**Background**

Technical colleges teach robot programming, assembly and mechanical maintenance in one cell. They need a full-size six-axis training arm on a floor pedestal. Students pick parts from a bench behind the arm, turn them, set them down in front and screw them together. We expect to sell 1,000 a year at a middle price, so cost counts, but not before durability.

**Goals**

- Carry 5 kg at the tool flange, tools included, with its centre of gravity up to 100 mm ahead of the flange and 90 mm off its axis.
- Reach 1,444 mm from the turning axis to the wrist centre, and work there on benches 850 mm high.
- Move the three main axes at 120°/s and the three wrist axes at 280°/s.
- Turn at least 150° either way from straight ahead.
- Repeat a position within 0.05 mm.
- Use a pneumatic gripper and an electric screwdriver in turn, without a tool change.
- Let a college technician open and rebuild the main drives with workshop tools and our spares.

**Constraints**

- The fixed base stays within a 900 mm square on a concrete floor.
- Colleges have a 300 kg hoist.
- The tool flange follows ISO 9409-1-40-4-M6.
- Our existing controller cabinet supplies 230 V motor power and 24 V through two plug-in cables.
- Twelve user signals and one 8 bar air line must reach the upper arm.
- Every axis holds when power fails, and can be freed by hand.
- Positions survive a year switched off.
- Indoor use, daily classes.

We machine, grind, cut gears, work sheet metal, weld, paint, mould plastics and assemble. Foundries, forges, heat treaters, toolmakers and component dealers supply the rest.

# The design

### What the load asks of each axis

The load's centre lies 185 mm ahead of the wrist centre (85 to the flange, plus 100) and 90 mm aside, so 206 mm away. That loads axes 4 and 5 with up to 5 × 9.81 × 0.206 = 10.1 Nm, and axis 6 with 5 × 9.81 × 0.09 = 4.4 Nm.

I estimate 27 kg for the upper arm, forearm and wrist. With the load, 32 kg hangs on the elbow.

### Keeping weight off the elbow

The links are 150 mm forward to the shoulder, 600 mm to the elbow, 120 mm up and 720 mm along the forearm. With the lower arm 70° forward, the reach is 150 + 600 sin 70° + √(120² + 720²) = 1,444 mm.

| Choice | Taken | Rejected, and why |
|---|---|---|
| Axis 3 drive | At the shoulder, with a crank and parallel rod | At the elbow: the 6.3 kg motor alone adds 35 Nm to axis 2, and its gearbox more |
| Wrist motors | Behind the elbow | Two at the wrist: 2 × 2.4 × 9.81 × 0.72 = 34 Nm on axis 3, nearly a second payload |
| Balance of axis 2 | Two tension springs | Counterweight at 300 mm: about 76 kg, a third of the arm's own mass to lift and swing |
| Main reduction | Three spur stages | Bought precision reducers: less play, but no college can rebuild them |
| Two tools | One bracket with two slanted legs | Tool changer: more mass at the flange, and a change each time |

The price of the rod is that axes 2 and 3 must stay within 65° of each other.

### Springs against gravity

At 70° the elbow load and the lower arm pull with about 210 Nm. Each spring has 7.5 mm wire, a 52.5 mm mean diameter and 32 coils, so its rate is about 7 N/mm. Stretched by 145 mm it pulls 1,010 N on a 127 mm lever, and two give 256 Nm. The motor holds the difference of about 46 Nm, instead of half its rating.

### One gear train for three axes

The stages are 72:14, 75:15 and 86:18, or 122.9:1. A 3.8 Nm motor gives 3.8 × 122.9 × 0.92 = 429 Nm, and 1,072 Nm at 2.5 times overload. At 120°/s it runs at 2,457 rpm, within its 3,000. Axis 1 turns about 45 kg m² at full reach (estimate), so peak torque reaches full speed in about 0.1 s. Axis 3 needs under 100 Nm to hold. It shares the train because one gear set then serves three places.

- **Teeth.** The last mesh carries 1,072 / 0.09 = 11.9 kN on a 26 mm face, hence case-hardened steel.
- **Joint to the arm.** Ten M8 screws at about 17 kN clamp a friction shim: 10 × 17 × 0.5 × 32 mm = 2,700 Nm. A round dowel and a diamond pin keep the zero.
- **Play.** We hob our gears and have them hardened, but cannot grind their flanks, so the meshes need room for run-out. The fitter picks pinions graded by tooth thickness.

Axis 1 is the same train laid flat. Its last wheel stands still, and the frame walks round it on a crossed-roller bearing. That wheel already runs in two bearings of its own, so a rigid tie to the foot would fight the main bearing. A 1.5 mm steel diaphragm ties it instead. It is soft in tilt, and sees 1,072,000 / (2π × 42² × 1.5) = 64 MPa of shear at the clamp ring.

### Three motions through one forearm

Axis 4 turns the forearm tube through four spur gears, 18.6:1. Belts drive axes 5 and 6 through two concentric shafts, then spur and bevel gears in the wrist.

| Axis | Ratio | Rated | Needed |
|---|---|---|---|
| 4 | 18.6 | 13 Nm | about 12 Nm |
| 5 | 20.6 | 15 Nm | about 14 Nm |
| 6 | 12.2 | 5 Nm | 4.4 Nm |

Axis 6's drive reacts on the axes before it. On axis 5 the worst case is 5 × 9.81 × (0.185 + 0.09) = 13.5 Nm; on axis 4 the long shafts add about 1 Nm. The tilting parts' own weight adds some 0.6 Nm to both (estimate).

Axis 6 is limited by its mitre gears, not its motor. I allow them 15 Nm at peak. A brake's rating is only the least it grips with, so the 1.5 Nm brake of the other wrist motors would put 1.5 × 12.2 = 18 Nm or more on them in a stop. Motor 6 therefore has a brake held between 0.6 and 1 Nm, at the price of a second kind of wrist motor. I also gear the axis lower: 1 × 12.2 = 12.2 Nm spares the gears, where axis 5's ratio would give 20.6, and 0.6 × 12.2 = 7.3 Nm still holds 4.4 Nm.

The forearm warms and grows, so both shafts are located in the wrist and float on wave springs at the rear.

### Pieces and how they are made

| Pieces | Material | Process | What it asks of the shape |
|---|---|---|---|
| Pedestal | S235 | Cut plate and sawn pipe, welded | Gussets snipped clear of the weld corners |
| Foot, turning frame, gearboxes, lids | Cast iron | Sand casting, boring | 1.5° draft, 3 mm of stock, gear centres bored in one set-up |
| Lower and upper arm, motor bracket | A356 | Sand casting round a core | Against twist, the lower arm's box is closed from the crank's slot to the ears, but for a hand hole |
| Wrist fork; tilt housing | A356; cast steel | Investment casting | Bores open to a side |
| Crank | Ductile iron | Sand casting | Hub and pin seat cut in one set-up |
| Output wheels | 16MnCr5 | Forging, hobbing, hardening | Recessed web with draft |
| Other main gears | 16MnCr5 | Turning, hobbing, hardening | Seats ground true to the teeth |
| Parallel rod | S235 tube, cast steel eyes | Welding in a jig | Spigots centre the eyes |
| Crank pin, elbow pins, trunnions | 42CrMo4 | Turning, grinding | Stepped round forms |
| Forearm tube | 6061-T6 | Sawn tube, ends bored | Pilots at both ends |
| Wrist side covers, belt hatch | 5052 | Laser cutting | Flat |

At 1,000 a year, sand patterns pay for themselves. Die-casting tools for parts this large would not. Motors, bearings, belts, bevel pairs, seals, gripper and screwdriver are bought.

### A base that stands and can be lifted

The pedestal is 430 mm high, with a 320 × 8 mm column. If axes 2 and 3 both peak, 2,144 Nm stresses the column by only 3.6 MPa, so it is stiff rather than merely strong. At full reach the wrist lies 1,110 mm above the floor. The gripper, hanging straight down, takes 261 mm of that, so the fingertips come down to 849 mm. On a pedestal 50 mm higher they would stop 49 mm above an 850 mm bench. The lower one costs the arm 50 mm of clearance above the bench.

The whole weighs 372 kg, of which the pedestal is 145 kg. Arm and pedestal are therefore lifted apart. Each shoulder gearbox has an M12 thread for an eye bolt.

### Cables that turn with the arm

The harness lies in the foot as a flat spiral 1.42 m long, which winds and unwinds with axis 1. It rises through an acetal liner in the standing wheel. The liner turns with the frame, so the bundle is neither twisted nor rubbed there. Power and resolver pairs run in separate screened cables. The tool hoses run outside in loose loops.

### Assembly and service

1. Weld and paint the pedestal.
2. Fill each gearbox on the bench: output wheel first, then both pinion shafts as a meshed pair, then shims and lid.
3. Join turning frame, main bearing and foot. Bolt on the left gearbox, then lower arm, crank and right gearbox.
4. Build the upper arm with its wrist, hang it on the elbow pins, then fit rod and springs.
5. Fit tools, harness and connector panel, lift the arm onto the pedestal and fill the oil.

A relief under each pinion bearing's cup admits a puller. A hatch under the motor bracket opens the belts, whose motors slide in slots. The battery changes from outside.

### Verdict on the brief

Two needs are still missed, and the model below has no cure for either: the repeatability and the screwdriver's cable. Both hold up its release.

| Target | Verdict |
|---|---|
| 5 kg load | Met for holding on all axes, with thin margins in the wrist: about 12 of 13 Nm on axis 4, 14 of 15 on axis 5 and 4.4 of 5 on axis 6. Friction helps a standing axis, so motors 4 and 5 give at most 11.7 / 18.6 = 0.63 and 14.1 / 20.6 = 0.68 of their 0.8 Nm |
| Reach 1,444 mm | Met: axes 2 and 3 then stand 70 − 9.5 = 60.5° apart, within their 65° |
| 850 mm benches | Not shown: 1,110 − 261 = 849 mm at full reach leaves only 1 mm for the tolerances of pedestal, castings and floor. They must be added up, and the pedestal shortened to suit |
| 120 and 280°/s | Met by motor speed: of 3,000 rpm the main motors need 2,457, and motor 6, with the whole wrist turning, 46.7 × (2 × 7.48 + 1) × 1.625 = 1,210; cycle times to be tested |
| Turn 150° | Met: 170° |
| Repeat 0.05 mm | **Missed.** Play of 0.05 mm at 90 mm radius is 0.8 mm at full reach, and the faster meshes bring it to about 1 mm. Ground flanks would lessen it, but 0.05 mm asks for play of only 0.05 × 90 / 1,444 = 0.003 mm. The wrist is too loose as well: 0.04 mm at axis 4's 39.5 mm gear radius is 0.04 × 85 / 39.5 = 0.09 mm at the flange when axis 5 is bent 90°. Will the buyer accept 1 mm, or pay for precision reducers on all six axes, which no college can rebuild? |
| Two tools | Met: the bit ends 22 mm behind the fingertips when drawn back, and 38 mm past them when fed out. But the screwdriver meets the forearm if axis 5 folds it back over 80°, and the axis runs to 115°. This stays open until the controller limits it with the tool on |
| Rebuild by colleges | To be tested; picking shims and grades needs care, and each balance spring always pulls 330 N or more, so a stretching tool must go with the spares |
| 900 mm square | Met: 760 × 740 mm |
| 300 kg hoist | Met: 227 kg with tools |
| ISO flange, two cables, signals, air | Met for the arm: four M6 on a 40 mm circle, one 230 V and one 24 V socket, twelve cores and a hose with 10 bar unions to the motor bracket; two cables **missed** for the screwdriver, whose 24 V comes by a third. Its four cores must join the 24 V cable, whose socket has free contacts; whether the existing cable has four free cores, and the cabinet 2 A to spare, has to be checked |
| Hold without power | Holding met: axis 2's brake holds 6 × 122.9 = 737 Nm against 210, and axis 3's the same against under 100. Axes 4 to 6 hold 28, 31 and 7.3 Nm against 12, 14 and 4.4; axis 1 carries no weight. Freeing by hand met: the guarded button needs 24 V from the cabinet, so we add a 24 V battery of 2 Ah there, which feeds it when the mains fail. The brakes draw 3 × 0.6 + 3 × 0.3 = 2.7 A, and ten minutes of that take 0.45 Ah. The button frees all axes at once, so a sign below it calls for a second person to hold the forearm first. How fast that sinks must be tested; if one person can't hold it, each axis needs its own button |
| A year switched off | To be tested: 17 Ah at an estimated 1.5 mA is 11,300 h |
| Daily classes | Not shown: the life of gears, bearings and balance springs, and the motors' mean torque, have to be worked out for a class's cycle |
| Middle price | Not costed; parts and labour at 1,000 a year have to be added up before release |

One more weak spot is mine. The harness spiral bends tightly and its turns lie close at the end of travel, so its life must be tested.

design.py (build123d, millimetres) builds the pieces and their assembly, and ends with product, the parts list, where each made piece names the folder of its shop programs. Its other words: bodies: what moves as one, the first standing still; joins: how the copies of a body hold; joints: a tree, each at 0 in the pose drawn; stops: copies that meet at the end of a range; loops: pins that close a linkage; couples: gears, screws, belts and cables; springs: their two ends; order: each copy with the way it comes from, and how far; show: about six seconds of the product at work; stands: false if it is held, hung or bolted down; mounted: what a wall, door or bench holds; yearly: how many are made in a year; spec: the ratings, loads, sizes and flows of such a product; drives: what moves each axis; tools: tool points with their payload; harnesses: wires and cables with their ends, holds and runs, cut to length; tolerances: datums, sizes and fits that matter, by piece. Part 1 of 5:

FILE: design.py
"""Six-axis parallel-link arm (5 kg, 1,444 reach) on a welded pedestal, with gripper and screwdriver."""
import math
from collections import defaultdict
from functools import cache
from typing import NamedTuple

from build123d import *


class Gear(NamedTuple):
    """Involute teeth of 20 degrees between two levels along Z; a tooth stands on +X. backlash: its thinning, times the module."""
    module: float
    teeth: int
    start: float
    end: float
    shift: float = 0
    backlash: float = 0.02

    @property
    def tip(self):
        return self.module * (self.teeth + 2 + 2 * self.shift)


class Bevel(NamedTuple):
    """A straight bevel gear for shafts at right angles: apex at the origin, back toward +Z. hub: (diameter, up to) for each step behind the rim."""
    module: float
    teeth: int
    mate: int
    face: float
    shift: float
    front: float
    rim: float
    hub: tuple
    bore: float = 0
    flats: float = 0


class Turned(NamedTuple):
    """A round piece along Z from start: (diameter, up to) for each step outside and inside."""
    start: float
    outside: tuple
    inside: tuple = ()
    edge: float = 0.5


class Key(NamedTuple):
    """A parallel key to DIN 6885 on the +X side of a shaft."""
    shaft: float
    middle: float
    width: float
    height: float
    length: float
    sunk: float


class Flat(NamedTuple):
    """A face milled from level start to level end over a box; with a corner radius it is a pocket."""
    axis: object
    box: tuple
    start: float
    end: float
    corner: float = 0


class Bore(NamedTuple):
    """Round seats from level start to level end. rough: the hole that is there before; island: a spigot left standing; sunk: a thread leads into it."""
    axis: object
    points: list
    d: float
    start: float
    end: float
    rough: float = 0
    fit: bool = False
    island: float = 0
    sunk: bool = False


class Holes(NamedTuple):
    """Holes from level start to level end: "drill", "tap", "ream", "spot" with a flat floor, or "lead", the cone that leads an O-ring in. fine: a pitch."""
    axis: object
    points: list
    d: float
    start: float
    end: float
    kind: str = "drill"
    through: bool = False
    in_jig: bool = False
    fine: float = 0

    @property
    def pitch(self):
        return self.fine or PITCH.get(self.d, 0)


class Thread(NamedTuple):
    """A fine thread round Z, cut on the lathe from level start to level end."""
    d: float
    pitch: float
    start: float
    end: float
    male: bool = True


def polar(radius, angle, about=(0, 0)):
    return about[0] + radius * math.cos(math.radians(angle)), about[1] + radius * math.sin(math.radians(angle))


def circle_of(count, diameter, first=0, about=(0, 0)):
    return [polar(diameter / 2, first + 360 * k / count, about) for k in range(count)]


def corners_of(u, v):
    return [(u, v), (-u, v), (-u, -v), (u, -v)]


def centres(a, b):
    return a.module * (a.teeth + b.teeth) / 2


def zero_mark(axis, points, level):
    """Dimples that stand in line across a joint when its axis is at zero, where its turn count is set"""
    return Holes(axis, points, 2.5, level, level - math.copysign(0.8, level), in_jig=True)


SHOULDER_FORWARD, SHOULDER_HEIGHT, LOWER_LENGTH, CRANK_LENGTH = 150, 475, 600, 170
ELBOW_OFFSET, FOREARM_LENGTH, FLANGE_LENGTH = 120, 720, 85
POSE = {1: -66, 2: 13, 3: 41, 4: 0, 5: 4, 6: 0}
RANGE = {1: (-170, 170), 2: (-70, 70), 3: (-65, 70), 4: (-150, 150), 5: (-115, 115), 6: (-300, 300)}

# ---- Shop standards
CENTRE = [(0, 0)]
DRAFT, STOCK, LEAD_IN = 1.5, 3, 0.5
EDGE_BREAK, DOWEL_POSITION = 0.4, 0.02  # on cut edges that a hand meets; the zone of each hole for a round dowel and its diamond pin
BEARING_FIT, SMALL_FIT, PRESS, SLIP, DOWEL_CLEAR = 0.01, 0.005, 0.03, 0.04, 0.1
HUB_FIT, ALLOY_SEAT = 0.02, 0.04  # a keyed hub that is warmed and slid on; a P7 seat that still grips when its aluminium is warm
END_FLOAT = 0.5  # room behind the outer ring of a bearing that does not locate its shaft
GRADED_BACKLASH, BEVEL_BACKLASH = 0.01, 0.005  # times the module: meshes with a graded pinion, and lapped bevel pairs set by shims
BEVEL_PRESSURE, SHIM, LEAD_ANGLE, SEALING_RING = 25, 0.5, 30, 0.3
WAVE_FREE, WAVE_ROOM, WAVE_THICK = 1.8, 1, 0.25  # a wave spring's height free and as fitted
PITCH = {3: 0.5, 4: 0.7, 5: 0.8, 6: 1, 8: 1.25, 10: 1.5, 12: 1.75, 16: 2}
CLEAR = {3: 3.4, 4: 4.5, 5: 5.5, 6: 6.6, 8: 9, 10: 11, 12: 13.5, 16: 18}
DRILL_POINT, JIG_POINT, TAP_RUN_OUT, LARGEST_DRILL = 140, 118, 2.5, 25  # degrees; pitches drilled past the thread; larger drills are flat

# ---- Bearings (bore, outside, width, inner ring's outside) and lip seals (shaft, outside, width)
BEARINGS = {"688": (8, 16, 5, 10.6), "698": (8, 19, 6, 11.5), "3000": (10, 26, 12, 15.5), "6803": (17, 26, 5, 19.9), "6903": (17, 30, 7, 21.2),
            "6902": (15, 28, 7, 19.2), "6805": (25, 37, 7, 28.8), "F6805": (25, 37, 7, 28.8), "71811": (55, 72, 9, 61), "71813": (65, 85, 10, 72),
            "6819": (95, 120, 13, 104), "32916": (80, 110, 20, 92), "32004": (20, 42, 15, 30), "30202": (15, 35, 11.75, 24),
            "GEH17": (17, 35, 20, 29), "GE10": (10, 19, 9, 16)}
FLANGED = {"F6805": (40, 1.5)}  # the flange on the outer ring
SELF_ALIGNING = {"GEH17": 12, "GE10": 6}  # width of the outer ring round the spherical race
SEALING_RINGS = {"32004": "Sealing ring", "30202": "Small sealing ring", "32916": "Large sealing ring"}  # they keep the grease in an open bearing
BALL_ROWS = {"688": 2.4, "6902": 3.2}  # diameter of the balls, where they alone keep a floating ring in its place
OUTPUT_SEAL, FOREARM_SEAL, PINION_SEAL, DISC_SEAL, SHAFT_SEAL = (80, 100, 7), (70, 85, 8), (16, 24, 5), (28, 35, 4), (15, 24, 7)

# ---- Pedestal
PEDESTAL_HEIGHT = 430  # at full reach the fingertips come down to a bench of 850
FLOOR_SIDE, FLOOR_THICK, FLOOR_CORNER, VENT = 740, 12, 110, 60
TOP_LENGTH, TOP_WIDTH, TOP_THICK, TOP_CORNER, TOP_SHIFT = 560, 470, 25, 25, -10
COLUMN_D, COLUMN_WALL = 320, 8
COLUMN_HEIGHT = PEDESTAL_HEIGHT - FLOOR_THICK - TOP_THICK
GUSSET_COUNT, GUSSET_THICK, GUSSET_FOOT, GUSSET_HEAD, GUSSET_TOE, GUSSET_SNIPE = 6, 10, 145, 65, 30, 12
ANCHORS = corners_of(325, 200) + corners_of(200, 325)
FLOOR_CUTS = [Holes("Z", ANCHORS, CLEAR[16], FLOOR_THICK, 0, through=True)]
FRONT_BOLT, REAR_BOLTS = [(224, 0)], [(-190, 197), (-190, -197)]
GUIDE_D = 25
GUIDE_SLEEVE = Turned(-4, ((GUIDE_D - SLIP, 10),), ((17, 10),))
TOP_CUTS = [Holes("Z", REAR_BOLTS + FRONT_BOLT, 16, 0, -TOP_THICK, "tap", True),
            Holes("Z", REAR_BOLTS, GUIDE_D, 0, GUIDE_SLEEVE.start, "ream", in_jig=True)]

# ---- Three spur stages, the same for axes 1 to 3; levels run from the housing's back to its lid
# The wheels are quenched in a press, and every gear's seats are then ground true to its pitch circle. The centres are fixed: the two slow pinions
# come in grades of tooth thickness 0.01 apart, and the fitter takes the thickest that runs free all round; the middle grade is drawn.
OUTPUT_TEETH, OUTPUT_PINION_TEETH = Gear(2.5, 72, 8, 34, -0.3, GRADED_BACKLASH), Gear(2.5, 14, 7, 35, 0.3, GRADED_BACKLASH)
MIDDLE_TEETH, MIDDLE_PINION_TEETH = Gear(1.5, 75, 36, 51, -0.3, GRADED_BACKLASH), Gear(1.5, 15, 35, 52, 0.3, GRADED_BACKLASH)
INPUT_TEETH, MOTOR_PINION_TEETH = Gear(1, 86, 21, 33), Gear(1, 18, 20, 34)
MAIN_STAGES = [(OUTPUT_TEETH, OUTPUT_PINION_TEETH), (MIDDLE_TEETH, MIDDLE_PINION_TEETH), (INPUT_TEETH, MOTOR_PINION_TEETH)]
MAIN_RATIO = math.prod(wheel.teeth / pinion.teeth for wheel, pinion in MAIN_STAGES)
SHAFT_END, BOSS_END, BLIND_BOSS, BOX_BACK, BOX_FLOOR, BOX_JOINT, MOTOR_PAD, LID_BOSS = -38, -28, -13, -2, 6, 53, 70, 85
OUTPUT_D, OUTPUT_HUB, CABLE_BORE = 80, 88, 48
# Ten screws clamp each output wheel on a diamond-coated friction shim, which carries the peak torque twice over; two dowels keep its zero
FRICTION_SHIM, DOWEL_DEPTH = 0.2, 12
WHEEL_END = SHAFT_END + FRICTION_SHIM
OUTPUT_WHEEL = Turned(WHEEL_END, ((OUTPUT_D + PRESS, BOX_FLOOR), (OUTPUT_HUB, OUTPUT_TEETH.start), (OUTPUT_TEETH.tip, OUTPUT_TEETH.end),
                                  (OUTPUT_HUB, BOX_JOINT), (OUTPUT_D + PRESS, LID_BOSS)), ((CABLE_BORE, LID_BOSS),), 0.8)
WEB_INNER, WEB_OUTER, WEB_THICK, FORGE_DRAFT = 54, 78, 12, 7
OUTPUT_TURN = 15
OUTPUT_HOLES = circle_of(12, 64, OUTPUT_TURN)
OUTPUT_SCREWS, OUTPUT_DOWELS = OUTPUT_HOLES[1:6] + OUTPUT_HOLES[7:], OUTPUT_HOLES[::6]
OUTPUT_CUTS = [Holes("Z", OUTPUT_SCREWS, CLEAR[8], WHEEL_END, 26), Holes("Z", OUTPUT_SCREWS, CLEAR[8], LID_BOSS, 22),
               Holes("Z", OUTPUT_DOWELS, 8, WHEEL_END, WHEEL_END + DOWEL_DEPTH, "ream")]
OUTPUT_KEY, MIDDLE_KEY = Key(25, 44.5, 8, 7, 14, 4), Key(18, 25.5, 6, 6, 14, 3.5)
OUTPUT_PINION = Turned(-9, ((20 + BEARING_FIT, BOX_FLOOR), (25, 7), (OUTPUT_PINION_TEETH.tip, 35), (25 + PRESS, BOX_JOINT), (20 + BEARING_FIT, 68)))
MIDDLE_WHEEL = Turned(35, ((42, 36), (MIDDLE_TEETH.tip, 51)), ((25, 51),))
MIDDLE_PINION = Turned(-5.5, ((15 + BEARING_FIT, BOX_FLOOR), (18 + PRESS, 35), (MIDDLE_PINION_TEETH.tip, 52), (18, BOX_JOINT), (15 + BEARING_FIT, 64.5)))
INPUT_WHEEL = Turned(17, ((32, 21), (INPUT_TEETH.tip, 33), (32, 35)), ((18, 35),))
MOTOR_PINION = Turned(20, ((MOTOR_PINION_TEETH.tip, 34), (15, 40), (12 + BEARING_FIT, 62)))  # chilled and slid in, to spare the motor; the cross pin drives
PINION_PIN_LEVEL = 50
MOTOR_PINION_CUTS = [Holes("X", [(0, PINION_PIN_LEVEL)], 4, 6.2, -6.2, "ream", True)]
# The outer rings are a push fit, and a relief under each lets a puller lift it off its preload shim
PINION_BEARINGS, PINION_BOSSES = ("32004", "30202"), (34, 30)
# A round dowel or a spigot locates each pinned joint, and a diamond pin clocks it
DIAMOND_FIT, DIAMOND_PLAY = 0.02, 0.03  # the shank is r6 and the head e7
DIAMOND_PINS = {10: (9, 24, 2), 8: (9, 20, 1.5), 4: (4, 12, 0.8)}  # diameter: shank, length, land

# ---- Servo motors with brake and resolver: flange at 0, body toward +Z
MAIN_SQUARE, MAIN_CIRCLE, MAIN_PILOT, MAIN_FLANGE, MAIN_SHAFT = 112, 130, 50, 11, 19
SHOULDER_MOTOR_LENGTH, TURN_MOTOR_LENGTH, MAIN_COVER, SHOULDER_MOTOR_TURN = 150, 190, 36, 30
WRIST_SQUARE, WRIST_CIRCLE, WRIST_PILOT, WRIST_FLANGE, WRIST_SHAFT, WRIST_MOTOR_LENGTH = 70, 80, 40, 8, 11, 200
MOTOR_KEY, SOCKET_HEIGHT = Key(WRIST_SHAFT, -20, 4, 4, 22, 2.5), 8
MAIN_SOCKETS, WRIST_SOCKETS = {"power": (-15, 20), "signal": (15, 14)}, {"power": (-13, 17), "signal": (13, 14)}  # off centre, diameter
MAIN_TORQUE, WRIST_TORQUE, OVERLOAD, EFFICIENCY = 3.8, 0.8, 2.5, 0.92  # N m of 1.2 kW and 250 W at 3,000 rpm
DISC_RATED, DISC_PEAK = 5, 15  # N m that the mitre gears bear; the controller limits motor 6 to it


def shafts_at(*angles):
    """Centres of the output wheel, the two pinion shafts and the motor."""
    places = [(0, 0)]
    for stage, angle in zip(MAIN_STAGES, angles):
        places.append(polar(centres(*stage), angle, places[-1]))
    return places


def blind_seat(axis, points, bearing, start, way, shim=0):
    """A seat for an outer ring, with a relief under the inner ring."""
    _, outside, width, ring = BEARINGS[bearing]
    floor = start + way * (width + shim)
    return [Bore(axis, points, outside, start, floor, fit=True), Bore(axis, points, round((outside + ring) / 2), floor, floor + way)]


def pinion_seats(shafts, start, way, shim=0):
    return [cut for name, centre in zip(PINION_BEARINGS, shafts[1:]) for cut in blind_seat("Z", [centre], name, start, way, shim)]


def pinion_bosses(shafts):
    return [(*centre, radius) for centre, radius in zip(shafts[1:], PINION_BOSSES)]


def housing_seats(shafts):
    return [Bore("Z", CENTRE, 110, BOX_FLOOR, BOX_FLOOR - 20, 90, True), *pinion_seats(shafts, BOX_FLOOR, -1),
            Bore("Z", CENTRE, OUTPUT_SEAL[1], BOX_FLOOR - 20, BOSS_END - STOCK - 1, 88, True)]


def lid_seats(shafts, packing=SHIM):
    return [Bore("Z", CENTRE, 110, BOX_JOINT, BOX_JOINT + 20 + packing, 90, True), *pinion_seats(shafts, BOX_JOINT, 1, packing),
            Bore("Z", CENTRE, OUTPUT_SEAL[1], BOX_JOINT + 20 + packing, LID_BOSS + STOCK + 2, 90, True),
            Bore("Z", shafts[3:], MAIN_PILOT, BOX_JOINT, MOTOR_PAD + STOCK + 1, MAIN_PILOT - 10, True)]


def motor_lead(shafts):
    return Holes("Z", shafts[3:], MAIN_PILOT, MOTOR_PAD, MOTOR_PAD - 1.5, "lead")


# ---- Foot: +X is the front; the mounting face is at 0
FRAME_LEVEL = 155
FOOT_OUTLINE = [(0, 0, 205), (-360, 125, 22), (-360, -125, 22)]
FOOT_DECK, FOOT_WALL, COLLAR_TOP, COLLAR_R, LUG_R, LUG_TOP = 80, 11, 112, 156, 28, 46
SKIRT_WIDTH, SKIRT_TOP = 8, 36  # the step round the foot
CONNECTOR_BOX = [(0, 0, -220), (-208, 124, 20), (-358, 124, 20), (-358, -124, 20), (-208, -124, 20)]
CONNECTOR_BOX_TOP, SLOPE_ANGLE = 200, 50
SLOPE = Plane((-325, 0, 140), x_dir=(0, -1, 0), z_dir=(-math.sin(math.radians(SLOPE_ANGLE)), 0, math.cos(math.radians(SLOPE_ANGLE))))
PLATE_WIDTH, PLATE_HEIGHT, PLATE_THICK, PLATE_WINDOW, SLOPE_STOCK = 270, 150, 3, (236, 108), 0.4
PLATE_SCREWS = corners_of(112, 64) + [(0, 64), (0, -64)]
RING_BORE, RING_RACE, RING_D, RING_HEIGHT, RING_SEAT = 160, 228, 295, 35, 82  # crossed-roller bearing
RING_INNER_SCREWS, RING_OUTER_SCREWS = circle_of(12, 184, 15), circle_of(12, 270, 15)
DIAPHRAGM_THICK, CROWN_R, FOLD_R, FOLD_DEPTH, RING_RELIEF = 1.5, 60, 92, 5, 2  # the brim is set down under the turning ring
BRIM = FRAME_LEVEL + SHAFT_END - RING_SEAT
DIAPHRAGM_CUTS = [Holes("Z", points, d, level - DIAPHRAGM_THICK, level, through=True)
                  for points, d, level in ((CENTRE, CABLE_BORE + 2, 0), (OUTPUT_SCREWS, CLEAR[8], 0), (OUTPUT_DOWELS, 8 + DOWEL_CLEAR, 0),
                                           (RING_OUTER_SCREWS, CLEAR[10], BRIM))]
SEAT_UNDERSIDE, FOOT_OPENING, FOOT_RIBS, RIB_BOTTOM = 60, 246, (0, 60, 120, 240, 300), 44
SPIRAL_FENCE = [polar(200, 178), polar(203, 145), polar(230, 124)]  # a wall that keeps the harness's spiral out of the connector box
STOP_RADIUS, STOP_SEAT = 180, 88
# A stop pin is solid and pressed deep into its boss; in a crash its neck bends before the casting cracks
STOP_SHANK, STOP_DEPTH, BUFFER_D, BUFFER_WALL, BUFFER_LENGTH, BUFFER_START = 22, 36, 36, 9, 24, 27
BUFFER_SEAT = BUFFER_D - 2 * BUFFER_WALL + 0.5
STOP_PIN = Turned(1 - STOP_DEPTH, ((STOP_SHANK + PRESS, 0), (25, 2), (21, BUFFER_START), (BUFFER_SEAT, BUFFER_START + BUFFER_LENGTH)))
BOTTOM_SEAT, BOTTOM_THICK, BOTTOM_LEDGE = 6, 1.5, 5  # the bottom plate lies in a rebate
GLIDE_THICK = 1  # an acetal sheet on it, on which the harness slides
BOTTOM_BOSSES, BOTTOM_LUGS, BOTTOM_LUG_TOP = [polar(191, a) for a in (40, 100, -100, -40)], [(-325, 104), (-325, -104)], 50
SPARE_STOPS = [(-12, 176), (-12, -176)]  # plugged threads for the stops that a user may add to shorten axis 1
FOOT_POST, EARTH_SCREW = [(-200, -21)], BOTTOM_LUGS[:1]  # the earth screw stands under the connector window
FOOT_POST_SEAT = FOOT_DECK - FOOT_WALL + 1
FOOT_CUTS = [Flat("Z", (-395, -230, 260, 230), -STOCK, 0),
             Holes("Z", FRONT_BOLT + REAR_BOLTS, CLEAR[16], 0, LUG_TOP + STOCK, through=True),
             Bore("Z", REAR_BOLTS, GUIDE_D, 0, 11, fit=True),
             Holes("Z", RING_OUTER_SCREWS, 19, SEAT_UNDERSIDE - 2, SEAT_UNDERSIDE, "spot"),
             Holes("Z", FOOT_POST, 14, FOOT_POST_SEAT - 1, FOOT_POST_SEAT, "spot"),
             Holes("Z", FOOT_POST, 6, FOOT_POST_SEAT, FOOT_DECK + 3, "tap", True),
             Holes("Z", BOTTOM_BOSSES + BOTTOM_LUGS, 5, BOTTOM_SEAT, BOTTOM_SEAT + 10, "tap", in_jig=True),
             Holes("Z", EARTH_SCREW, 6, BOTTOM_LUG_TOP, BOTTOM_LUG_TOP - 13, "tap", in_jig=True),
             Bore("Z", CENTRE, RING_D + 0.1, COLLAR_TOP, RING_SEAT - DIAPHRAGM_THICK, FOOT_OPENING - 6, True),
             Holes("Z", RING_OUTER_SCREWS, CLEAR[10], RING_SEAT - DIAPHRAGM_THICK, SEAT_UNDERSIDE, through=True),
             Holes("Z", FRONT_BOLT + REAR_BOLTS, 36, LUG_TOP + STOCK, LUG_TOP, "spot"),
             Holes("Z", [(STOP_RADIUS, 0)], 26, COLLAR_TOP, STOP_SEAT, "spot"),
             Holes("Z", [(STOP_RADIUS, 0)], STOP_SHANK, STOP_SEAT, RIB_BOTTOM, "ream", True),
             Holes("Z", SPARE_STOPS, 20, COLLAR_TOP, STOP_SEAT, "spot"),
             Holes("Z", SPARE_STOPS, 12, STOP_SEAT, FOOT_DECK - FOOT_WALL, "tap", True),
             Flat(SLOPE, (-150, -95, 150, 90), SLOPE_STOCK, 0), Holes(SLOPE, PLATE_SCREWS, 5, 0, -9.5, "tap"), zero_mark("Z", [(-234, 0)], CONNECTOR_BOX_TOP)]
CLAMP_RING = Turned(-16, ((84, 0),), ((CABLE_BORE, 0),), 1)
CLAMP_RING_CUTS = [Holes("Z", OUTPUT_SCREWS, 8, 0, CLAMP_RING.start, "tap", True), Holes("Z", OUTPUT_DOWELS, 8, 0, 1.5 - DOWEL_DEPTH, "ream", in_jig=True)]

# ---- Connector plate and measuring board, in the plane of the slope
POWER_SOCKET, SIGNAL_SOCKET, SOCKET_WINDOW, SOCKET_SCREWS = (-93, 0), (93, 0), (35, 65), corners_of(16, 41.5)  # size 10 B
SOCKET_DEPTH, EARTH_RAIL, EARTH_RAIL_AT, PLATE_EARTH = 10, (6, 58, 4), -13, [(-66, 44)]
HOSE_INLETS, AIR_INLET, USER_INLET, TOOL_INLET, BRAKE_BUTTON = [(-60, -39), (-38, -39)], [(-16, -39)], [(9, -39)], [(34, -39)], [(59, -39)]
USER_THREAD, AIR_THREAD, BULKHEAD_DEPTH, BUTTON_DEPTH = 16, 12, 14, 26
BOARD_SIZE, BOARD_CENTRE, BOARD_HOLES, BOARD_STANDOFF = (100, 70, 1.6), (-10, 14), corners_of(45, 30), 12
# A lithium D cell (IEC ER34615) lies in a box on the plate's outside, and is changed under its lid while the controller keeps the counts
CELL_D, CELL_LENGTH, BATTERY_BOX, BATTERY_WALL, BATTERY_AT = 33, 61.5, (84, 40, 35.5), 2, (8, 14)
BATTERY_SCREWS, BATTERY_OUTLET, OUTLET_D, OUTLET_LENGTH = [(38, 0), (-38, 0)], [(38, 11)], 6, 5
SIGN_SIZE, SIGN_AT = (76, 16, 1), (58, -63)  # below the brake button

# ---- Turning frame and its top, in the gear train's levels
TURN_SHAFTS = shafts_at(195, 127, 85)
FRAME_ROOM = [(0, 0, 96), (*TURN_SHAFTS[3], 20), (*TURN_SHAFTS[2], 48), (*TURN_SHAFTS[1], 62)]
FRAME_OUTLINE = [(0, 0, 120), (60, 92, 27), (*TURN_SHAFTS[3], 41), (*TURN_SHAFTS[2], 68), (*TURN_SHAFTS[1], 84), (-62, -92, 27), (60, -92, 27)]
TOP_OUTLINE = [*FRAME_OUTLINE[:2], (*TURN_SHAFTS[3], 79), *FRAME_OUTLINE[4:]]
TOP_SCREWS = [(105, 28), (105, -28), (84, 68), (84, -68), (-103, -101), (-153, -82), (-189, -23), (-201, 44), (-106, 108)]
TOP_DOWELS, FRAME_THROUGH = [(108, 0), (-173, -54)], TOP_SCREWS[4::2]
TOP_DECK, TOP_SCREW_SEAT, RAIL_TOP, RAIL_INNER, RAIL_FACE, RAIL_HALF = 67, 59.5, 107, 84, 112, 78
RAIL_LEVEL, RAIL_SCREWS, RAIL_DOWELS = 89, (-63, -40, -2, 21, 44), (-21, 64)
BRIDGE_X, BRIDGE_THICK, GROMMET_HOLE, GROMMET_BORE = 19, 5, 40, 30
BRIDGE_SCREWS, FRAME_POSTS = [(BRIDGE_X, 97), (BRIDGE_X, -97)], [(-192, 2), (-130, -94)]
# The liner hangs from the bridge through the standing output wheel. The harness is held at both its ends and turns with it, so it is neither
# wrung nor rubbed in the bore. A collar is pinned to each end: the upper is screwed to the bridge, and the lower carries a tie post
LINER_D, LINER_BORE, LINER_MOUTH, LINER_TURN = CABLE_BORE - 1, 43, -68, 75
COLLAR_D, COLLAR_THICK, COLLAR_LIP, COLLAR_SET_LEVEL, COLLAR_CIRCLE = 72, 11, 3, 7, 60
LINER = Turned(LINER_MOUTH + COLLAR_LIP, ((LINER_D, RAIL_TOP - COLLAR_LIP),), ((LINER_BORE, RAIL_TOP - COLLAR_LIP),), 0)
LINER_CUTS = [Holes("X", [(0, LINER_MOUTH + COLLAR_SET_LEVEL), (0, RAIL_TOP - COLLAR_SET_LEVEL)], 4.2, s * LINER_D / 2, s * LINER_BORE / 2, through=True) for s in (1, -1)]
LINER_COLLAR = Turned(0, ((COLLAR_D, COLLAR_THICK),), ((LINER_BORE, COLLAR_LIP), (LINER_D + 0.2, COLLAR_THICK)), 1)
COLLAR_HOLES, LINER_SCREWS = (circle_of(2, COLLAR_CIRCLE, 90 + turn) for turn in (0, LINER_TURN))
LINER_COLLAR_CUTS = [Holes("Z", COLLAR_HOLES, 6, 0, COLLAR_THICK, "tap", True),
                     *[Holes("X", [(0, COLLAR_SET_LEVEL)], 4, s * COLLAR_D / 2, s * (LINER_D / 2 - 0.5), "tap", True) for s in (1, -1)]]
TURN_OIL_PLUG, OIL_THREAD, DECK_SEAT = [(-62, -62)], 12, TOP_DECK - 2
# The oil stands at the level plug, half way up the top mesh, and breathes through the filler. The three bearings above it run in grease,
# each over a sealing ring and with a nipple of its own
FRAME_SIDE = 119
LEVEL_PORT, DRAIN_PORT = (Holes("Y", [point], 10, s * FRAME_SIDE, s * (FRAME_SIDE - 12), "tap", in_jig=True, fine=1) for point, s in (((21, 44), 1), ((-30, 12.5), -1)))
NIPPLE_BOSS, PINION_NIPPLES = 78, [TURN_SHAFTS[1], polar(11.5, -90, TURN_SHAFTS[2])]
OUTPUT_BOSS_R, OUTPUT_NIPPLE = 67, [(0, 75.5)]
FRAME_CUTS = [Flat("Z", (-220, -125, 125, 125), BOX_JOINT + STOCK, BOX_JOINT), *housing_seats(TURN_SHAFTS),
              Holes("Z", TOP_SCREWS, 10, BOX_JOINT, BOX_JOINT - 22, "tap"), Holes("Z", TOP_DOWELS, 8, BOX_JOINT, BOX_JOINT - 12, "ream"),
              Holes("Z", FRAME_THROUGH, 8.5, BOX_JOINT, BOX_BACK, through=True),
              Bore("Z", CENTRE, 226, SHAFT_END - 4, SHAFT_END, island=RING_BORE - SLIP),
              Holes("Z", RING_INNER_SCREWS, 10, SHAFT_END, SHAFT_END + 21, "tap"),
              *[cut for port in (LEVEL_PORT, DRAIN_PORT) for cut in (port, Holes("Y", port.points, 8, port.end, math.copysign(90, port.end), through=True))],
              zero_mark("X", [(0, 46)], -207.5)]
FRAME_TOP_CUTS = [Flat("Z", (-225, -125, 125, 160), BOX_JOINT - STOCK, BOX_JOINT), *lid_seats(TURN_SHAFTS, SHIM + SEALING_RING),
                  Holes("Z", TOP_DOWELS, 8, BOX_JOINT, TOP_DECK, "ream", True),
                  Holes("Z", TOP_SCREWS, CLEAR[10], BOX_JOINT, TOP_SCREW_SEAT, through=True),
                  Flat("Z", (-90, -120, 90, 120), RAIL_TOP + STOCK, RAIL_TOP), Bore("Z", CENTRE, 140, LID_BOSS + STOCK, LID_BOSS, 100),
                  Flat("Z", (-206, 20.5, -79, 146), NIPPLE_BOSS, MOTOR_PAD, 11), motor_lead(TURN_SHAFTS),
                  *[Flat("Z", (-92, y, 92, y + 22), RAIL_TOP, MOTOR_PAD, 10.5) for y in (RAIL_FACE, -RAIL_FACE - 22)],
                  Holes("Z", TOP_SCREWS, 17.5, MOTOR_PAD + STOCK, TOP_SCREW_SEAT, "spot"),
                  Holes("Z", circle_of(4, MAIN_CIRCLE, 45, TURN_SHAFTS[3]), 8, MOTOR_PAD, MOTOR_PAD - 11, "tap"),
                  Holes("Z", BRIDGE_SCREWS, 6, RAIL_TOP, RAIL_TOP - 13, "tap"),
                  Holes("Z", TURN_OIL_PLUG + FRAME_POSTS, 17.5, TOP_DECK, DECK_SEAT, "spot"),
                  Holes("Z", TURN_OIL_PLUG, OIL_THREAD, DECK_SEAT, BOX_JOINT, "tap", True),
                  Holes("Z", FRAME_POSTS, 6, DECK_SEAT, BOX_JOINT, "tap", True),
                  *[Holes("Z", [point], 6, NIPPLE_BOSS, BOX_JOINT + BEARINGS[name][2] + 1.5, "tap", True) for name, point in zip(PINION_BEARINGS, PINION_NIPPLES)],
                  Holes("X", OUTPUT_NIPPLE, 6, OUTPUT_BOSS_R, OUTPUT_BOSS_R - 7, "tap", in_jig=True),
                  Holes("X", OUTPUT_NIPPLE, 2.5, OUTPUT_BOSS_R - 7, OUTPUT_SEAL[1] / 2, through=True),
                  *[Holes("Y", [(x, RAIL_LEVEL) for x in RAIL_SCREWS], 12, s * RAIL_FACE, s * (RAIL_INNER - 1), "tap", True) for s in (1, -1)],
                  *[Holes("Y", [(x, RAIL_LEVEL) for x in RAIL_DOWELS], 10, s * RAIL_FACE, s * (RAIL_FACE - 13), "ream", in_jig=True) for s in (1, -1)]]

# ---- Right shoulder gearbox: X forward and Y up from axis 2; the left one is its mirror image
SHOULDER_SHAFTS = shafts_at(227, 227, 227)
SHOULDER_OUTLINE = [(0, 0, 108), (-190, -112, 40), (-215, -233, 15), (-85, -233, 15), (-20, -203, -50)]
SHOULDER_ROOM = [(0, 0, 96), (-188, -115, 24), (-188, -186, 24), (*SHOULDER_SHAFTS[2], 49)]
LID_SCREWS = [*[polar(106, a) for a in (135, 90, 45, 0, -55)], (-140, -4), (-208, -83), (-219, -203), (-76, -193), (-14, -131)]
LID_DOWELS, SCREW_BOSS_R = [(-174, -46), (-48, -152)], 13
LID_FACE, LID_SCREW_BOSS, LID_SCREW_SEAT, CAP_D, CAP_SCREWS = 62, 67, 60, 166, circle_of(4, 146, 45)
FOOT_ROW = FRAME_LEVEL + RAIL_LEVEL - SHOULDER_HEIGHT
SHOULDER_SCREWS, SHOULDER_DOWELS = ([(x - SHOULDER_FORWARD, FOOT_ROW) for x in row] for row in (RAIL_SCREWS, RAIL_DOWELS))
SHOULDER_MOTOR_SCREWS = circle_of(4, MAIN_CIRCLE, 45 + SHOULDER_MOTOR_TURN, SHOULDER_SHAFTS[3])
SPRING_ANCHOR, ARM_STOPS, ARM_STOP_SEAT = 128, [polar(112, -30), polar(112, 194)], BLIND_BOSS + 1
CARRIER_SCREWS, SHOULDER_OIL_PLUG = circle_of(6, 121), [(-128, -30)]
# The arm is hoisted by an eye bolt DIN 580 M12 in each gearbox, above its centre of gravity; screws shut the threads in use
LIFTING_X, LIFTING_SEAT = -60, 115
LIFTING_HOLE, LIFTING_BOSS = [(LIFTING_X, 37)], [(LIFTING_X + u, LIFTING_SEAT - 23 + v, 6) for u, v in corners_of(12, 20)]
HOUSING_CUTS = [Flat("Z", (-235, -250, 125, 148), BOX_JOINT + STOCK, BOX_JOINT), *housing_seats(SHOULDER_SHAFTS),
                Holes("Z", LID_SCREWS, 8, BOX_JOINT, BOX_JOINT - 16, "tap"), Holes("Z", LID_DOWELS, 8, BOX_JOINT, BOX_JOINT - 12, "ream"),
                Holes("Z", LID_DOWELS, 6.8, BOX_JOINT, BOX_BACK, through=True),  # to knock the dowels out
                Holes("Z", SHOULDER_SCREWS, CLEAR[12], BOX_JOINT, BOX_BACK, through=True), Holes("Z", [(0, SPRING_ANCHOR)], 10.2, BOX_JOINT, BOX_BACK, through=True),
                Flat("Z", (LIFTING_X - 33, LIFTING_SEAT, LIFTING_X + 33, LIFTING_SEAT + 22), BOX_JOINT, 17, 10.5),
                Holes("Y", LIFTING_HOLE, 12, LIFTING_SEAT, LIFTING_SEAT - 22, "tap", in_jig=True), zero_mark("X", [(0, BOSS_END + 5)], 68.4),
                Flat("Z", (-72, -72, 72, 72), BOSS_END - STOCK, BOSS_END), Flat("Z", (-245, -254, -55, -210), BOX_BACK, 0, 11),
                Holes("Z", SHOULDER_DOWELS, 10, 0, 12, "ream"), Holes("Z", CARRIER_SCREWS, 5, BOSS_END, BOSS_END + 11.5, "tap"),
                Holes("Z", [(0, SPRING_ANCHOR)], 26, BOX_BACK, 0, "spot"),
                Holes("Z", ARM_STOPS, 26, BLIND_BOSS, ARM_STOP_SEAT, "spot"), Holes("Z", ARM_STOPS, STOP_SHANK, ARM_STOP_SEAT, ARM_STOP_SEAT + STOP_DEPTH, "ream")]
LID_CUTS = [Flat("Z", (-235, -250, 125, 125), BOX_JOINT - STOCK, BOX_JOINT), *lid_seats(SHOULDER_SHAFTS),
            Holes("Z", LID_SCREWS, CLEAR[8], BOX_JOINT, LID_SCREW_SEAT, through=True), Holes("Z", LID_DOWELS, 8, BOX_JOINT, LID_FACE, "ream", True),
            Holes("Z", SHOULDER_SCREWS, 19, BOX_JOINT, MOTOR_PAD + STOCK, through=True),
            Flat("Z", (-86, -86, 86, 86), LID_BOSS + STOCK, LID_BOSS), Bore("Z", SHOULDER_SHAFTS[3:], 156, MOTOR_PAD + STOCK, MOTOR_PAD, MAIN_PILOT),
            motor_lead(SHOULDER_SHAFTS), Holes("Z", LID_SCREWS, 17.5, MOTOR_PAD + STOCK, LID_SCREW_SEAT, "spot"),
            Holes("Z", SHOULDER_OIL_PLUG, 17.5, LID_FACE, LID_FACE - 1, "spot"),
            Holes("Z", SHOULDER_OIL_PLUG, OIL_THREAD, LID_FACE - 1, BOX_JOINT, "tap", True),
            Holes("Z", SHOULDER_MOTOR_SCREWS, 8, MOTOR_PAD, MOTOR_PAD - 11, "tap"), Holes("Z", CAP_SCREWS, 5, LID_BOSS, LID_BOSS - 10, "tap")]
SHOULDER_CAP = Turned(LID_BOSS, ((CAP_D, LID_BOSS + 12),), ((126, LID_BOSS + 9), (0, LID_BOSS + 12)), 1)
CAP_SCREW_SEAT = LID_BOSS + 5
CAP_CUTS = [Holes("Z", CAP_SCREWS, CLEAR[5], LID_BOSS + 12, LID_BOSS, through=True), Holes("Z", CAP_SCREWS, 10, LID_BOSS + 12, CAP_SCREW_SEAT, "spot")]
# The carrier's spigot centres it in the seal's bore, which is cut in line with the output bearing
CARRIER = Turned(-51, ((95 + BEARING_FIT, -38), (102, -37), (136, BOSS_END), (OUTPUT_SEAL[1] - BEARING_FIT, BOSS_END + 2.5)), ((86, BOSS_END + 2.5),))
CARRIER_SCREW_SEAT = BOSS_END - 3.5
CARRIER_CUTS = [Holes("Z", CARRIER_SCREWS, CLEAR[5], -37, BOSS_END, through=True), Holes("Z", CARRIER_SCREWS, 10, -37, CARRIER_SCREW_SEAT, "spot")]

# ---- Lower arm: Z from axis 2 to the elbow, X forward; rows are (z, rear, front, half width)
ARM_ROWS = [(20, -46, 64, 60), (110, -40, 64, 57), (200, -35, 61, 54), (330, -35, 56, 47), (470, -35, 48, 40.5), (600, -35, 35, 39)]
# The box stays closed up to the ears, and its walls thicken toward them to carry the twist from axis 1
HOLLOW_ROWS = [*ARM_ROWS[:4], (420, -34.5, 51, 42, 17), (490, -31, 42, 35, 20), (562, -24, 26, 24, 21)]  # the last with their corner radius
ARM_CORNER, ARM_WALL, ROOT_R, HEAD_R, HEAD_HALF = 16, 7, 72, 35, 40
CHEEK_FACE = RAIL_FACE + SHAFT_END
ROOT_GAP_HALF, HEAD_GAP_HALF, HEAD_GAP_FLOOR, HEAD_GAP_R, ROD_SIDE = 48, 20, 545, 18, 10
ARM_OPENINGS = [([(90, 30, 10), (-85, 30, 10), (-85, -90, 10), (90, -90, 10)], ROOT_GAP_HALF, 3),  # between the cheeks
                ([(34, 20, 10), (0, 195, 10), (-60, 195, 10), (-92, 20, 10)], ROOT_GAP_HALF - 0.5, 3),  # the crank's way
                ([(u, HEAD_GAP_FLOOR + 60 + v, 20) for u, v in corners_of(48, 40)], HEAD_GAP_HALF, HEAD_GAP_R)]  # between the ears, where the harness leaves
HAND_HOLE, HAND_HOLE_Z, TIE_BAR = (13, 26), 300, [(36, 300)]
ELBOW = [(0, LOWER_LENGTH)]
ELBOW_FACE, ELBOW_BORE, ELBOW_SEAT = 37, 48, 24
# Each elbow bearing lies in a closed cup of grease, which a steel sealing ring shuts on the outside
ELBOW_CUP = Turned(21, ((ELBOW_BORE + PRESS, ELBOW_FACE), (56, HEAD_HALF)), ((0, ELBOW_SEAT - 1), (36, ELBOW_SEAT), (42, HEAD_HALF)))
# The parallelogram closes on a buffer either way: the crank on one in the right cheek, the rod's upper eye on one on the rear wall
CRANK_STOP_AT, BUMPER_LEVEL, BUMPER_SEAT, BUMPER_SIZE = [(4, 116)], 445, -30, (30, 15)
CHEEK_SHIELD, SHIELD_HALF = [(52, 76, 16), (4, 118, 20), (-29, 95, 16), (0, 20, 30)], 71  # its edges meet the buffers of axis 2
CRANK_STOP = Turned(ROOT_GAP_HALF - 1 - BUFFER_LENGTH, ((BUFFER_SEAT, ROOT_GAP_HALF - 1), (STOP_SHANK + PRESS, SHIELD_HALF - 2), (25, SHIELD_HALF)))
CHEEK_SCREWS, CHEEK_DOWELS = ([(-x, y) for x, y in points] for points in (OUTPUT_SCREWS, OUTPUT_DOWELS))
ARM_CUTS = [Bore("Y", CENTRE, OUTPUT_D + 0.05, CHEEK_FACE + STOCK, CHEEK_FACE, fit=True), Bore("Y", CENTRE, 32, CHEEK_FACE, ROOT_GAP_HALF - 2),
            Holes("Y", CHEEK_SCREWS, 8, CHEEK_FACE, ROOT_GAP_HALF, "tap", True), Holes("Y", CHEEK_DOWELS, 8, CHEEK_FACE, CHEEK_FACE - DOWEL_DEPTH - 1, "ream"),
            Flat("Y", (-76, -76, 76, 76), -CHEEK_FACE - STOCK, -CHEEK_FACE),
            Bore("Y", CENTRE, 120, -CHEEK_FACE, -CHEEK_FACE + 13, 96, True), Bore("Y", CENTRE, 110, -CHEEK_FACE + 13, -ROOT_GAP_HALF + 1, 96),
            *[Bore("Y", ELBOW, 2 * HEAD_R + 6, s * (HEAD_HALF + 2), s * ELBOW_FACE) for s in (1, -1)],
            Bore("Y", ELBOW, ELBOW_BORE, -ELBOW_FACE, ELBOW_FACE + 1, fit=True),  # through both ears in one pass
            Holes("Y", CRANK_STOP_AT, 26, -SHIELD_HALF, 2 - SHIELD_HALF, "spot"),
            Holes("Y", CRANK_STOP_AT, STOP_SHANK, 2 - SHIELD_HALF, 1 - ROOT_GAP_HALF, "ream", True),
            Holes("X", [(-ROD_SIDE, BUMPER_LEVEL)], 32, BUMPER_SEAT - 7, BUMPER_SEAT, "spot"),
            Holes("X", [(-ROD_SIDE, BUMPER_LEVEL)], 8, BUMPER_SEAT, BUMPER_SEAT + 9, "tap", True),
            Holes("Y", TIE_BAR, 8, 48, -48, "ream", True),
            zero_mark("X", [(66, 0), (-66, 0)], ROOT_R + 0.3), zero_mark("X", [(-ROOT_GAP_HALF - 6, 0)], -ROOT_R - 0.6)]  # to the gearboxes, and to the crank

# ---- Crank, parallel rod and their pins; the crank and the pins are drawn with Z toward the right
ROD_D, ROD_WALL, EYE_R, EYE_HALF, EYE_NECK, EYE_SPIGOT = 30, 3, 25, 10, 45, 10
CRANK_INNER, CRANK_OUTER, CRANK_BOSS, CRANK_HUB_R, CRANK_END_R, CRANK_PIN_SEAT = 27, 45, 52, 41, 24, 22
CRANK_END = [(-CRANK_LENGTH, 0)]
CRANK_CUTS = [Flat("Z", (-45, -45, 45, 45), CHEEK_FACE + STOCK, CHEEK_FACE),
              Holes("Z", OUTPUT_SCREWS, 8, CHEEK_FACE, CHEEK_FACE - 20, "tap"), Holes("Z", OUTPUT_DOWELS, 8, CHEEK_FACE, CHEEK_FACE - DOWEL_DEPTH - 1, "ream"),
              Flat("Z", (-196, -26, -144, 26), CRANK_BOSS + STOCK, CRANK_BOSS), Holes("Z", CRANK_END, CRANK_PIN_SEAT, CRANK_BOSS, CRANK_INNER, "ream", True),
              Flat("Z", (-196, -46, 46, 46), CRANK_INNER - STOCK, CRANK_INNER), zero_mark("Z", [(-ROOT_R - 6, 0)], CRANK_OUTER)]
BALL_START, BALL_END = ROD_SIDE - EYE_HALF, ROD_SIDE + EYE_HALF
# A screw and washer behind the crank draw the pin's collar against it
CRANK_PIN = Turned(BALL_START + 0.5, ((17 + BEARING_FIT, BALL_END), (22, BALL_END + 1.5), (28, CRANK_INNER), (CRANK_PIN_SEAT + PRESS, CRANK_BOSS - 0.5)))
CRANK_PIN_CUTS = [Holes("Z", CENTRE, 6, CRANK_PIN.start, 13, "tap"), Holes("Z", CENTRE, 8, CRANK_BOSS - 0.5, 33.5, "tap", in_jig=True)]
LEVER_FACE = 57
LEVER_PIN = Turned(-LEVER_FACE - 4, ((28, -LEVER_FACE), (20 - SLIP, BALL_START), (17 - SLIP, 45)))
LEVER_PIN_CUTS = [Holes("Z", CENTRE, 8, 45, 29, "tap")]
LEVER_SLEEVE = Turned(BALL_END, ((20 - SLIP, LEVER_FACE), (28, LEVER_FACE + 4)), ((17, 47), (CLEAR[8], 53), (14, LEVER_FACE + 4)), 0.3)
ROD_EYE_CUTS = [Bore("Z", CENTRE, 35 - PRESS, EYE_HALF, -6, 30, True)]

# ---- Balance springs in telescoping sleeves; an eye is drawn with its pivot along Z and its plug toward +X
SPRING_SIDE, SPRING_EYE_R, SPRING_EYE_HALF = 100, 16, 4
# The end coils are drawn in to hooks of a smaller mean diameter, which are then stressed less than the coil
SPRING_OUTER, SPRING_WIRE, SPRING_COILS, SPRING_HOOK = 60, 7.5, 32, 30
SPRING_FREE = SPRING_COILS * SPRING_WIRE + 2 * SPRING_HOOK
OUTER_SLEEVE, INNER_SLEEVE = (70, 2, 330), (65, 1.5, 220)  # diameter, wall, length
PLUG_CONE, PLUG_SHOULDER, PLUG_STEP, PLUG_SEAT, PLUG_END = 20, 50, 56, 62, 80
HOOK_SLOT, HOOK_PIN = SPRING_WIRE + 1, [(PLUG_SEAT + SPRING_WIRE / 2 + 4, 0)]  # the hook lies in a slot and pulls on a cross pin
SPRING_EYE_CUTS = [Bore("Z", CENTRE, 19 - PRESS - BEARING_FIT, SPRING_EYE_HALF, -SPRING_EYE_HALF - 1, 16, True), Holes("Z", HOOK_PIN, 8, 21, -21, "ream", True)]
OUTER_SLEEVE_CUTS = [Holes("Y", [(0, HOOK_PIN[0][0] - PLUG_SHOULDER)], 8.5, OUTER_SLEEVE[0] / 2, OUTER_SLEEVE[0] / 2 - 3, through=True)]  # the pin's way in
ANCHOR_SPACER = Turned(SPRING_SIDE + 4.5, ((16, RAIL_FACE),), ((10.2, RAIL_FACE),), 0.3)

# ---- Upper arm: Z along the forearm from the elbow, X to the left, Y up from the forearm's centre line
BARREL_R, BARREL_END, CASE_JOINT, CASE_FLOOR, CASE_FRONT, COVER_BACK, BRACKET_FLOOR, BRACKET_BACK = 56, 146, -24, 2, 16, -40, -68, -80
ELBOW_AT, LEVER_AT = [(-ELBOW_OFFSET, 0)], [(-ELBOW_OFFSET, -CRANK_LENGTH)]
EAR_INNER, EAR_OUTER, EAR_FACE, EAR_R, LEVER_R = 44, 63, 58, 38, 24  # as cast, the ears pass the lower arm by 3.5 or more
ELBOW_SCREWS, SEAL_LEVEL = circle_of(4, 40, 45), 139
ELBOW_SHIM = ELBOW_SEAT + BEARINGS["32004"][2] + SEALING_RING
ELBOW_PIN = Turned(ELBOW_SEAT, ((20 + BEARING_FIT, ELBOW_SHIM + SHIM), (25 - SLIP, EAR_FACE), (52, EAR_FACE + 6), (22, 93), (16, SPRING_SIDE - 4.5)))
ELBOW_PIN_CUTS = [Holes("Z", ELBOW_SCREWS, CLEAR[5], EAR_FACE + 6, EAR_FACE, through=True), Holes("Z", CENTRE, 10, SPRING_SIDE - 4.5, 76, "tap")]
TUBE_TEETH, IDLER_PINION_TEETH = Gear(1, 79, -11, 0), Gear(1, 17, -12, 1)
IDLER_TEETH, ROLL_PINION_TEETH = Gear(0.8, 68, -22, -14), Gear(0.8, 17, -23, -13)
ROLL_RATIO = TUBE_TEETH.teeth / IDLER_PINION_TEETH.teeth * IDLER_TEETH.teeth / ROLL_PINION_TEETH.teeth
IDLER_AT = polar(centres(TUBE_TEETH, IDLER_PINION_TEETH), 193)
BELT_PITCH, BELT_WIDTH, BELT_BACK, BELT_CORD = 5, 9, 1.5, 0.57  # HTD 5M
GROOVE_R, GROOVE_DEPTH, GROOVE_FLARE, GROOVE_TIP = 1.6, 2.16, 6, 0.5  # its groove: round floor, flared flanks, round tips
# Six teeth or more of each motor pulley are in mesh. Axis 6 is geared lower, so that its brake spares the mitre gears
SMALL_PULLEY, LARGE_PULLEY, BELT_LENGTH, BELT_CENTRES = 16, {5: 44, 6: 26}, {5: 285, 6: 235}, {5: 63.5, 6: 64.5}
WRIST_MOTORS = {4: polar(centres(IDLER_TEETH, ROLL_PINION_TEETH), 82, IDLER_AT), 5: polar(BELT_CENTRES[5], -54), 6: polar(BELT_CENTRES[6], -127)}
CASE_OUTLINE, CASE_ROOM = [(0, 0, BARREL_R + 1), (*WRIST_MOTORS[4], 24), (*IDLER_AT, 44)], [(0, 0, 44), (*WRIST_MOTORS[4], 12.5), (*IDLER_AT, 31)]
COVER_RELIEF = [(u, v - 75, 4) for u, v in corners_of(64, 12)]
COVER_SCREWS = [*[polar(50, a) for a in (0, 60, 115, 270, 315)], polar(37, 160, IDLER_AT), polar(37, 240, IDLER_AT)]
COVER_DOWELS, COVER_SCREW_SEAT = [polar(50, 30), polar(37, 200, IDLER_AT)], COVER_BACK + 6
BRACKET_OUTLINE = [(0, 0, BARREL_R + 2), (-68, 47, 14), (*IDLER_AT, 45), (-64, -73, 14), (64, -73, 14), (64, -26, 14)]
BELT_ROOM = [(0, 0, 40), (*WRIST_MOTORS[4], 24.5), (*WRIST_MOTORS[6], 21), (*WRIST_MOTORS[5], 21)]
BRACKET_SCREWS, BRACKET_SCREW_SEAT = [(0, 50), (54, 12), (69, -50), (46, -79), (-46, -79), (-71, -50), (-72, 28)], COVER_BACK - 30
BRACKET_DOWELS = [(36, 34), (-58, -76)]
# Through a hatch under the bracket the belts are led onto the motor pulleys and plucked; the motors slide in slots to tighten them
BELT_TRAVEL, HATCH_FACE, HATCH_HALF, HATCH_SIZE = 2, -85, 27, (82, 38, 1.5)
HATCH_LEVEL = COVER_BACK - HATCH_SIZE[1] / 2 - 0.5
HATCH_SCREWS = [(34, HATCH_LEVEL), (-34, HATCH_LEVEL)]
USER_OUTLET, AIR_OUTLET, EAR_BACK = (35, 72), (5, 76), COVER_BACK - 6
SERVICE_EAR = [(*USER_OUTLET, 16), (*AIR_OUTLET, 14), (-12, 40, 14), (38, 14, 16)]
HOSE_POST, HOSE_POST_SEAT, LEVER_TIE = [(-66, -6)], 61, [(6 - ELBOW_OFFSET, -140)]
# The forearm runs in two angular contact bearings, back to back; the tube gear preloads them through a picked shim
REAR_BEARING, FRONT_BEARING = CASE_FLOOR + SHIM, 120
ROLL_OIL_PLUG, ROLL_PLUG_SEAT = [(0, -11)], BARREL_R - 0.5

UPPER_CUTS = [Flat("Z", (-105, -61, 78, 70), CASE_JOINT - STOCK, CASE_JOINT),
              Bore("Z", CENTRE, 72 - ALLOY_SEAT, CASE_FLOOR, REAR_BEARING + 9, 62, True), *blind_seat("Z", [IDLER_AT], "688", CASE_FLOOR, 1),
              *blind_seat("Z", [WRIST_MOTORS[4]], "688", CASE_FLOOR, 1, END_FLOAT),
              Holes("Z", COVER_SCREWS, 5, CASE_JOINT, CASE_JOINT + 12, "tap"), Holes("Z", COVER_DOWELS, 4, CASE_JOINT, CASE_JOINT + 6, "ream"),
              Flat("Z", (-60, -60, 60, 60), BARREL_END + STOCK, BARREL_END),
              Bore("Z", CENTRE, 99, BARREL_END, SEAL_LEVEL + 1, 58), Bore("Z", CENTRE, 85 - ALLOY_SEAT, SEAL_LEVEL + 1, FRONT_BEARING, 58, True),
              Bore("Z", CENTRE, 78, FRONT_BEARING, FRONT_BEARING - 4, 58), zero_mark("Y", [(0, SEAL_LEVEL - 3)], BARREL_R - 3),
              *[cut for s in (1, -1) for cut in (Bore("X", ELBOW_AT, 56, s * EAR_OUTER, s * EAR_FACE),
                                                 Holes("X", LEVER_AT, 30, s * EAR_OUTER, s * LEVER_FACE, "spot"),
                                                 Holes("X", circle_of(4, 40, 45, ELBOW_AT[0]), 5, s * EAR_FACE, s * EAR_INNER, "tap", True))],
              Holes("X", ELBOW_AT, 25, EAR_FACE, -EAR_OUTER, "ream", True), Holes("X", LEVER_AT, 20, LEVER_FACE, -EAR_OUTER, "ream", True),
              Holes("Y", ROLL_OIL_PLUG, 17.5, BARREL_R + 2, ROLL_PLUG_SEAT, "spot"), Holes("Y", ROLL_OIL_PLUG, OIL_THREAD, ROLL_PLUG_SEAT, 43, "tap", True),
              Holes("X", LEVER_TIE, 8, EAR_OUTER, EAR_INNER, "ream", True),
              Holes("X", HOSE_POST, 14, EAR_OUTER, HOSE_POST_SEAT, "spot"), Holes("X", HOSE_POST, 6, HOSE_POST_SEAT, HOSE_POST_SEAT - 12, "tap")]
COVER_CUTS = [Flat("Z", (-95, -90, 80, 65), COVER_BACK - STOCK, COVER_BACK),
              Bore("Z", CENTRE, 28, COVER_BACK, COVER_BACK + 7, fit=True), Bore("Z", [WRIST_MOTORS[4]], 24, COVER_BACK, COVER_BACK + 5, fit=True),
              Holes("Z", [WRIST_MOTORS[4]], 18, COVER_BACK + 5, CASE_JOINT + STOCK, through=True),
              Holes("Z", COVER_SCREWS, CLEAR[5], COVER_BACK, CASE_JOINT, through=True), Holes("Z", COVER_SCREWS, 10, COVER_BACK, COVER_SCREW_SEAT, "spot"),
              Holes("Z", BRACKET_SCREWS, 5, COVER_BACK, COVER_BACK + 11.5, "tap"),
              Flat("Z", (-95, -90, 80, 65), CASE_JOINT + STOCK, CASE_JOINT), *blind_seat("Z", [IDLER_AT], "688", CASE_JOINT, -1),
              Bore("Z", CENTRE, SHAFT_SEAL[1], CASE_JOINT, COVER_BACK + 6, fit=True), Holes("Z", COVER_DOWELS, 4, CASE_JOINT, CASE_JOINT - 7, "ream"),
              Holes("Z", BRACKET_DOWELS, 4, CASE_JOINT, COVER_BACK, "ream", True)]
BRACKET_CUTS = [Flat("Z", (-95, -90, 80, 92), COVER_BACK + STOCK, COVER_BACK), Bore("Z", CENTRE, 16, BRACKET_FLOOR, BRACKET_FLOOR - 5 - WAVE_ROOM, fit=True),
                Holes("Z", BRACKET_SCREWS, CLEAR[5], COVER_BACK, BRACKET_SCREW_SEAT, through=True), Holes("Z", BRACKET_DOWELS, 4, COVER_BACK, COVER_BACK - 7, "ream"),
                Bore("Z", [WRIST_MOTORS[4]], WRIST_PILOT, BRACKET_FLOOR, BRACKET_BACK - 1, fit=True),  # in one set-up with the dowels
                Flat("Z", (-95, -90, 80, 88), BRACKET_BACK - STOCK, BRACKET_BACK),
                Bore("Z", [WRIST_MOTORS[5], WRIST_MOTORS[6]], WRIST_PILOT + 2 * BELT_TRAVEL + 1, BRACKET_BACK, BRACKET_FLOOR + 3),
                Holes("Z", BRACKET_SCREWS, 10, BRACKET_BACK, BRACKET_SCREW_SEAT, "spot"),
                Holes("Z", [p for at in WRIST_MOTORS.values() for p in circle_of(4, WRIST_CIRCLE, 45, at)], 5, BRACKET_BACK, BRACKET_BACK + 10, "tap"),
                *[cut for point, d in ((USER_OUTLET, USER_THREAD), (AIR_OUTLET, AIR_THREAD))
                  for cut in (Holes("Z", [point], d + 0.5, COVER_BACK, EAR_BACK - 2, through=True), Holes("Z", [point], d + 8, EAR_BACK - 2, EAR_BACK, "spot"))],
                Flat("Y", (-76, BRACKET_BACK - 4, 76, COVER_BACK + 4), HATCH_FACE - STOCK, HATCH_FACE),
                Flat("Y", (-HATCH_HALF, BRACKET_FLOOR + 2, HATCH_HALF, COVER_BACK + 12), HATCH_FACE, -68, 10.5),
                Holes("Y", HATCH_SCREWS, 4, HATCH_FACE, HATCH_FACE + 7.5, "tap")]

TUBE_D, TUBE_BORE, TUBE_PILOT, TUBE_START, WRIST_JOINT = 100, 80, 82, 152, -110
TUBE_END = FOREARM_LENGTH + WRIST_JOINT
SPINDLE_SCREWS, WRIST_SCREWS, TUBE_DOWEL = circle_of(8, 89, 22.5), corners_of(17, 42), [(0, 45.5)]
GEAR_SCREWS, GEAR_DOWEL, GEAR_SCREW_SEAT, SPINDLE_SCREW_SEAT = circle_of(4, 42, 45), [(0, 21)], -5, 147
SPINDLE_BORE = 32  # it centres the tube gear's spigot
SPINDLE = Turned(CASE_FLOOR, ((55 + SMALL_FIT, REAR_BEARING + 11), (58, FRONT_BEARING - 1), (65 + BEARING_FIT, FRONT_BEARING + 10),
                              (70, SPINDLE_SCREW_SEAT), (TUBE_D, TUBE_START), (TUBE_PILOT - SLIP, 156)), ((SPINDLE_BORE, 156),))
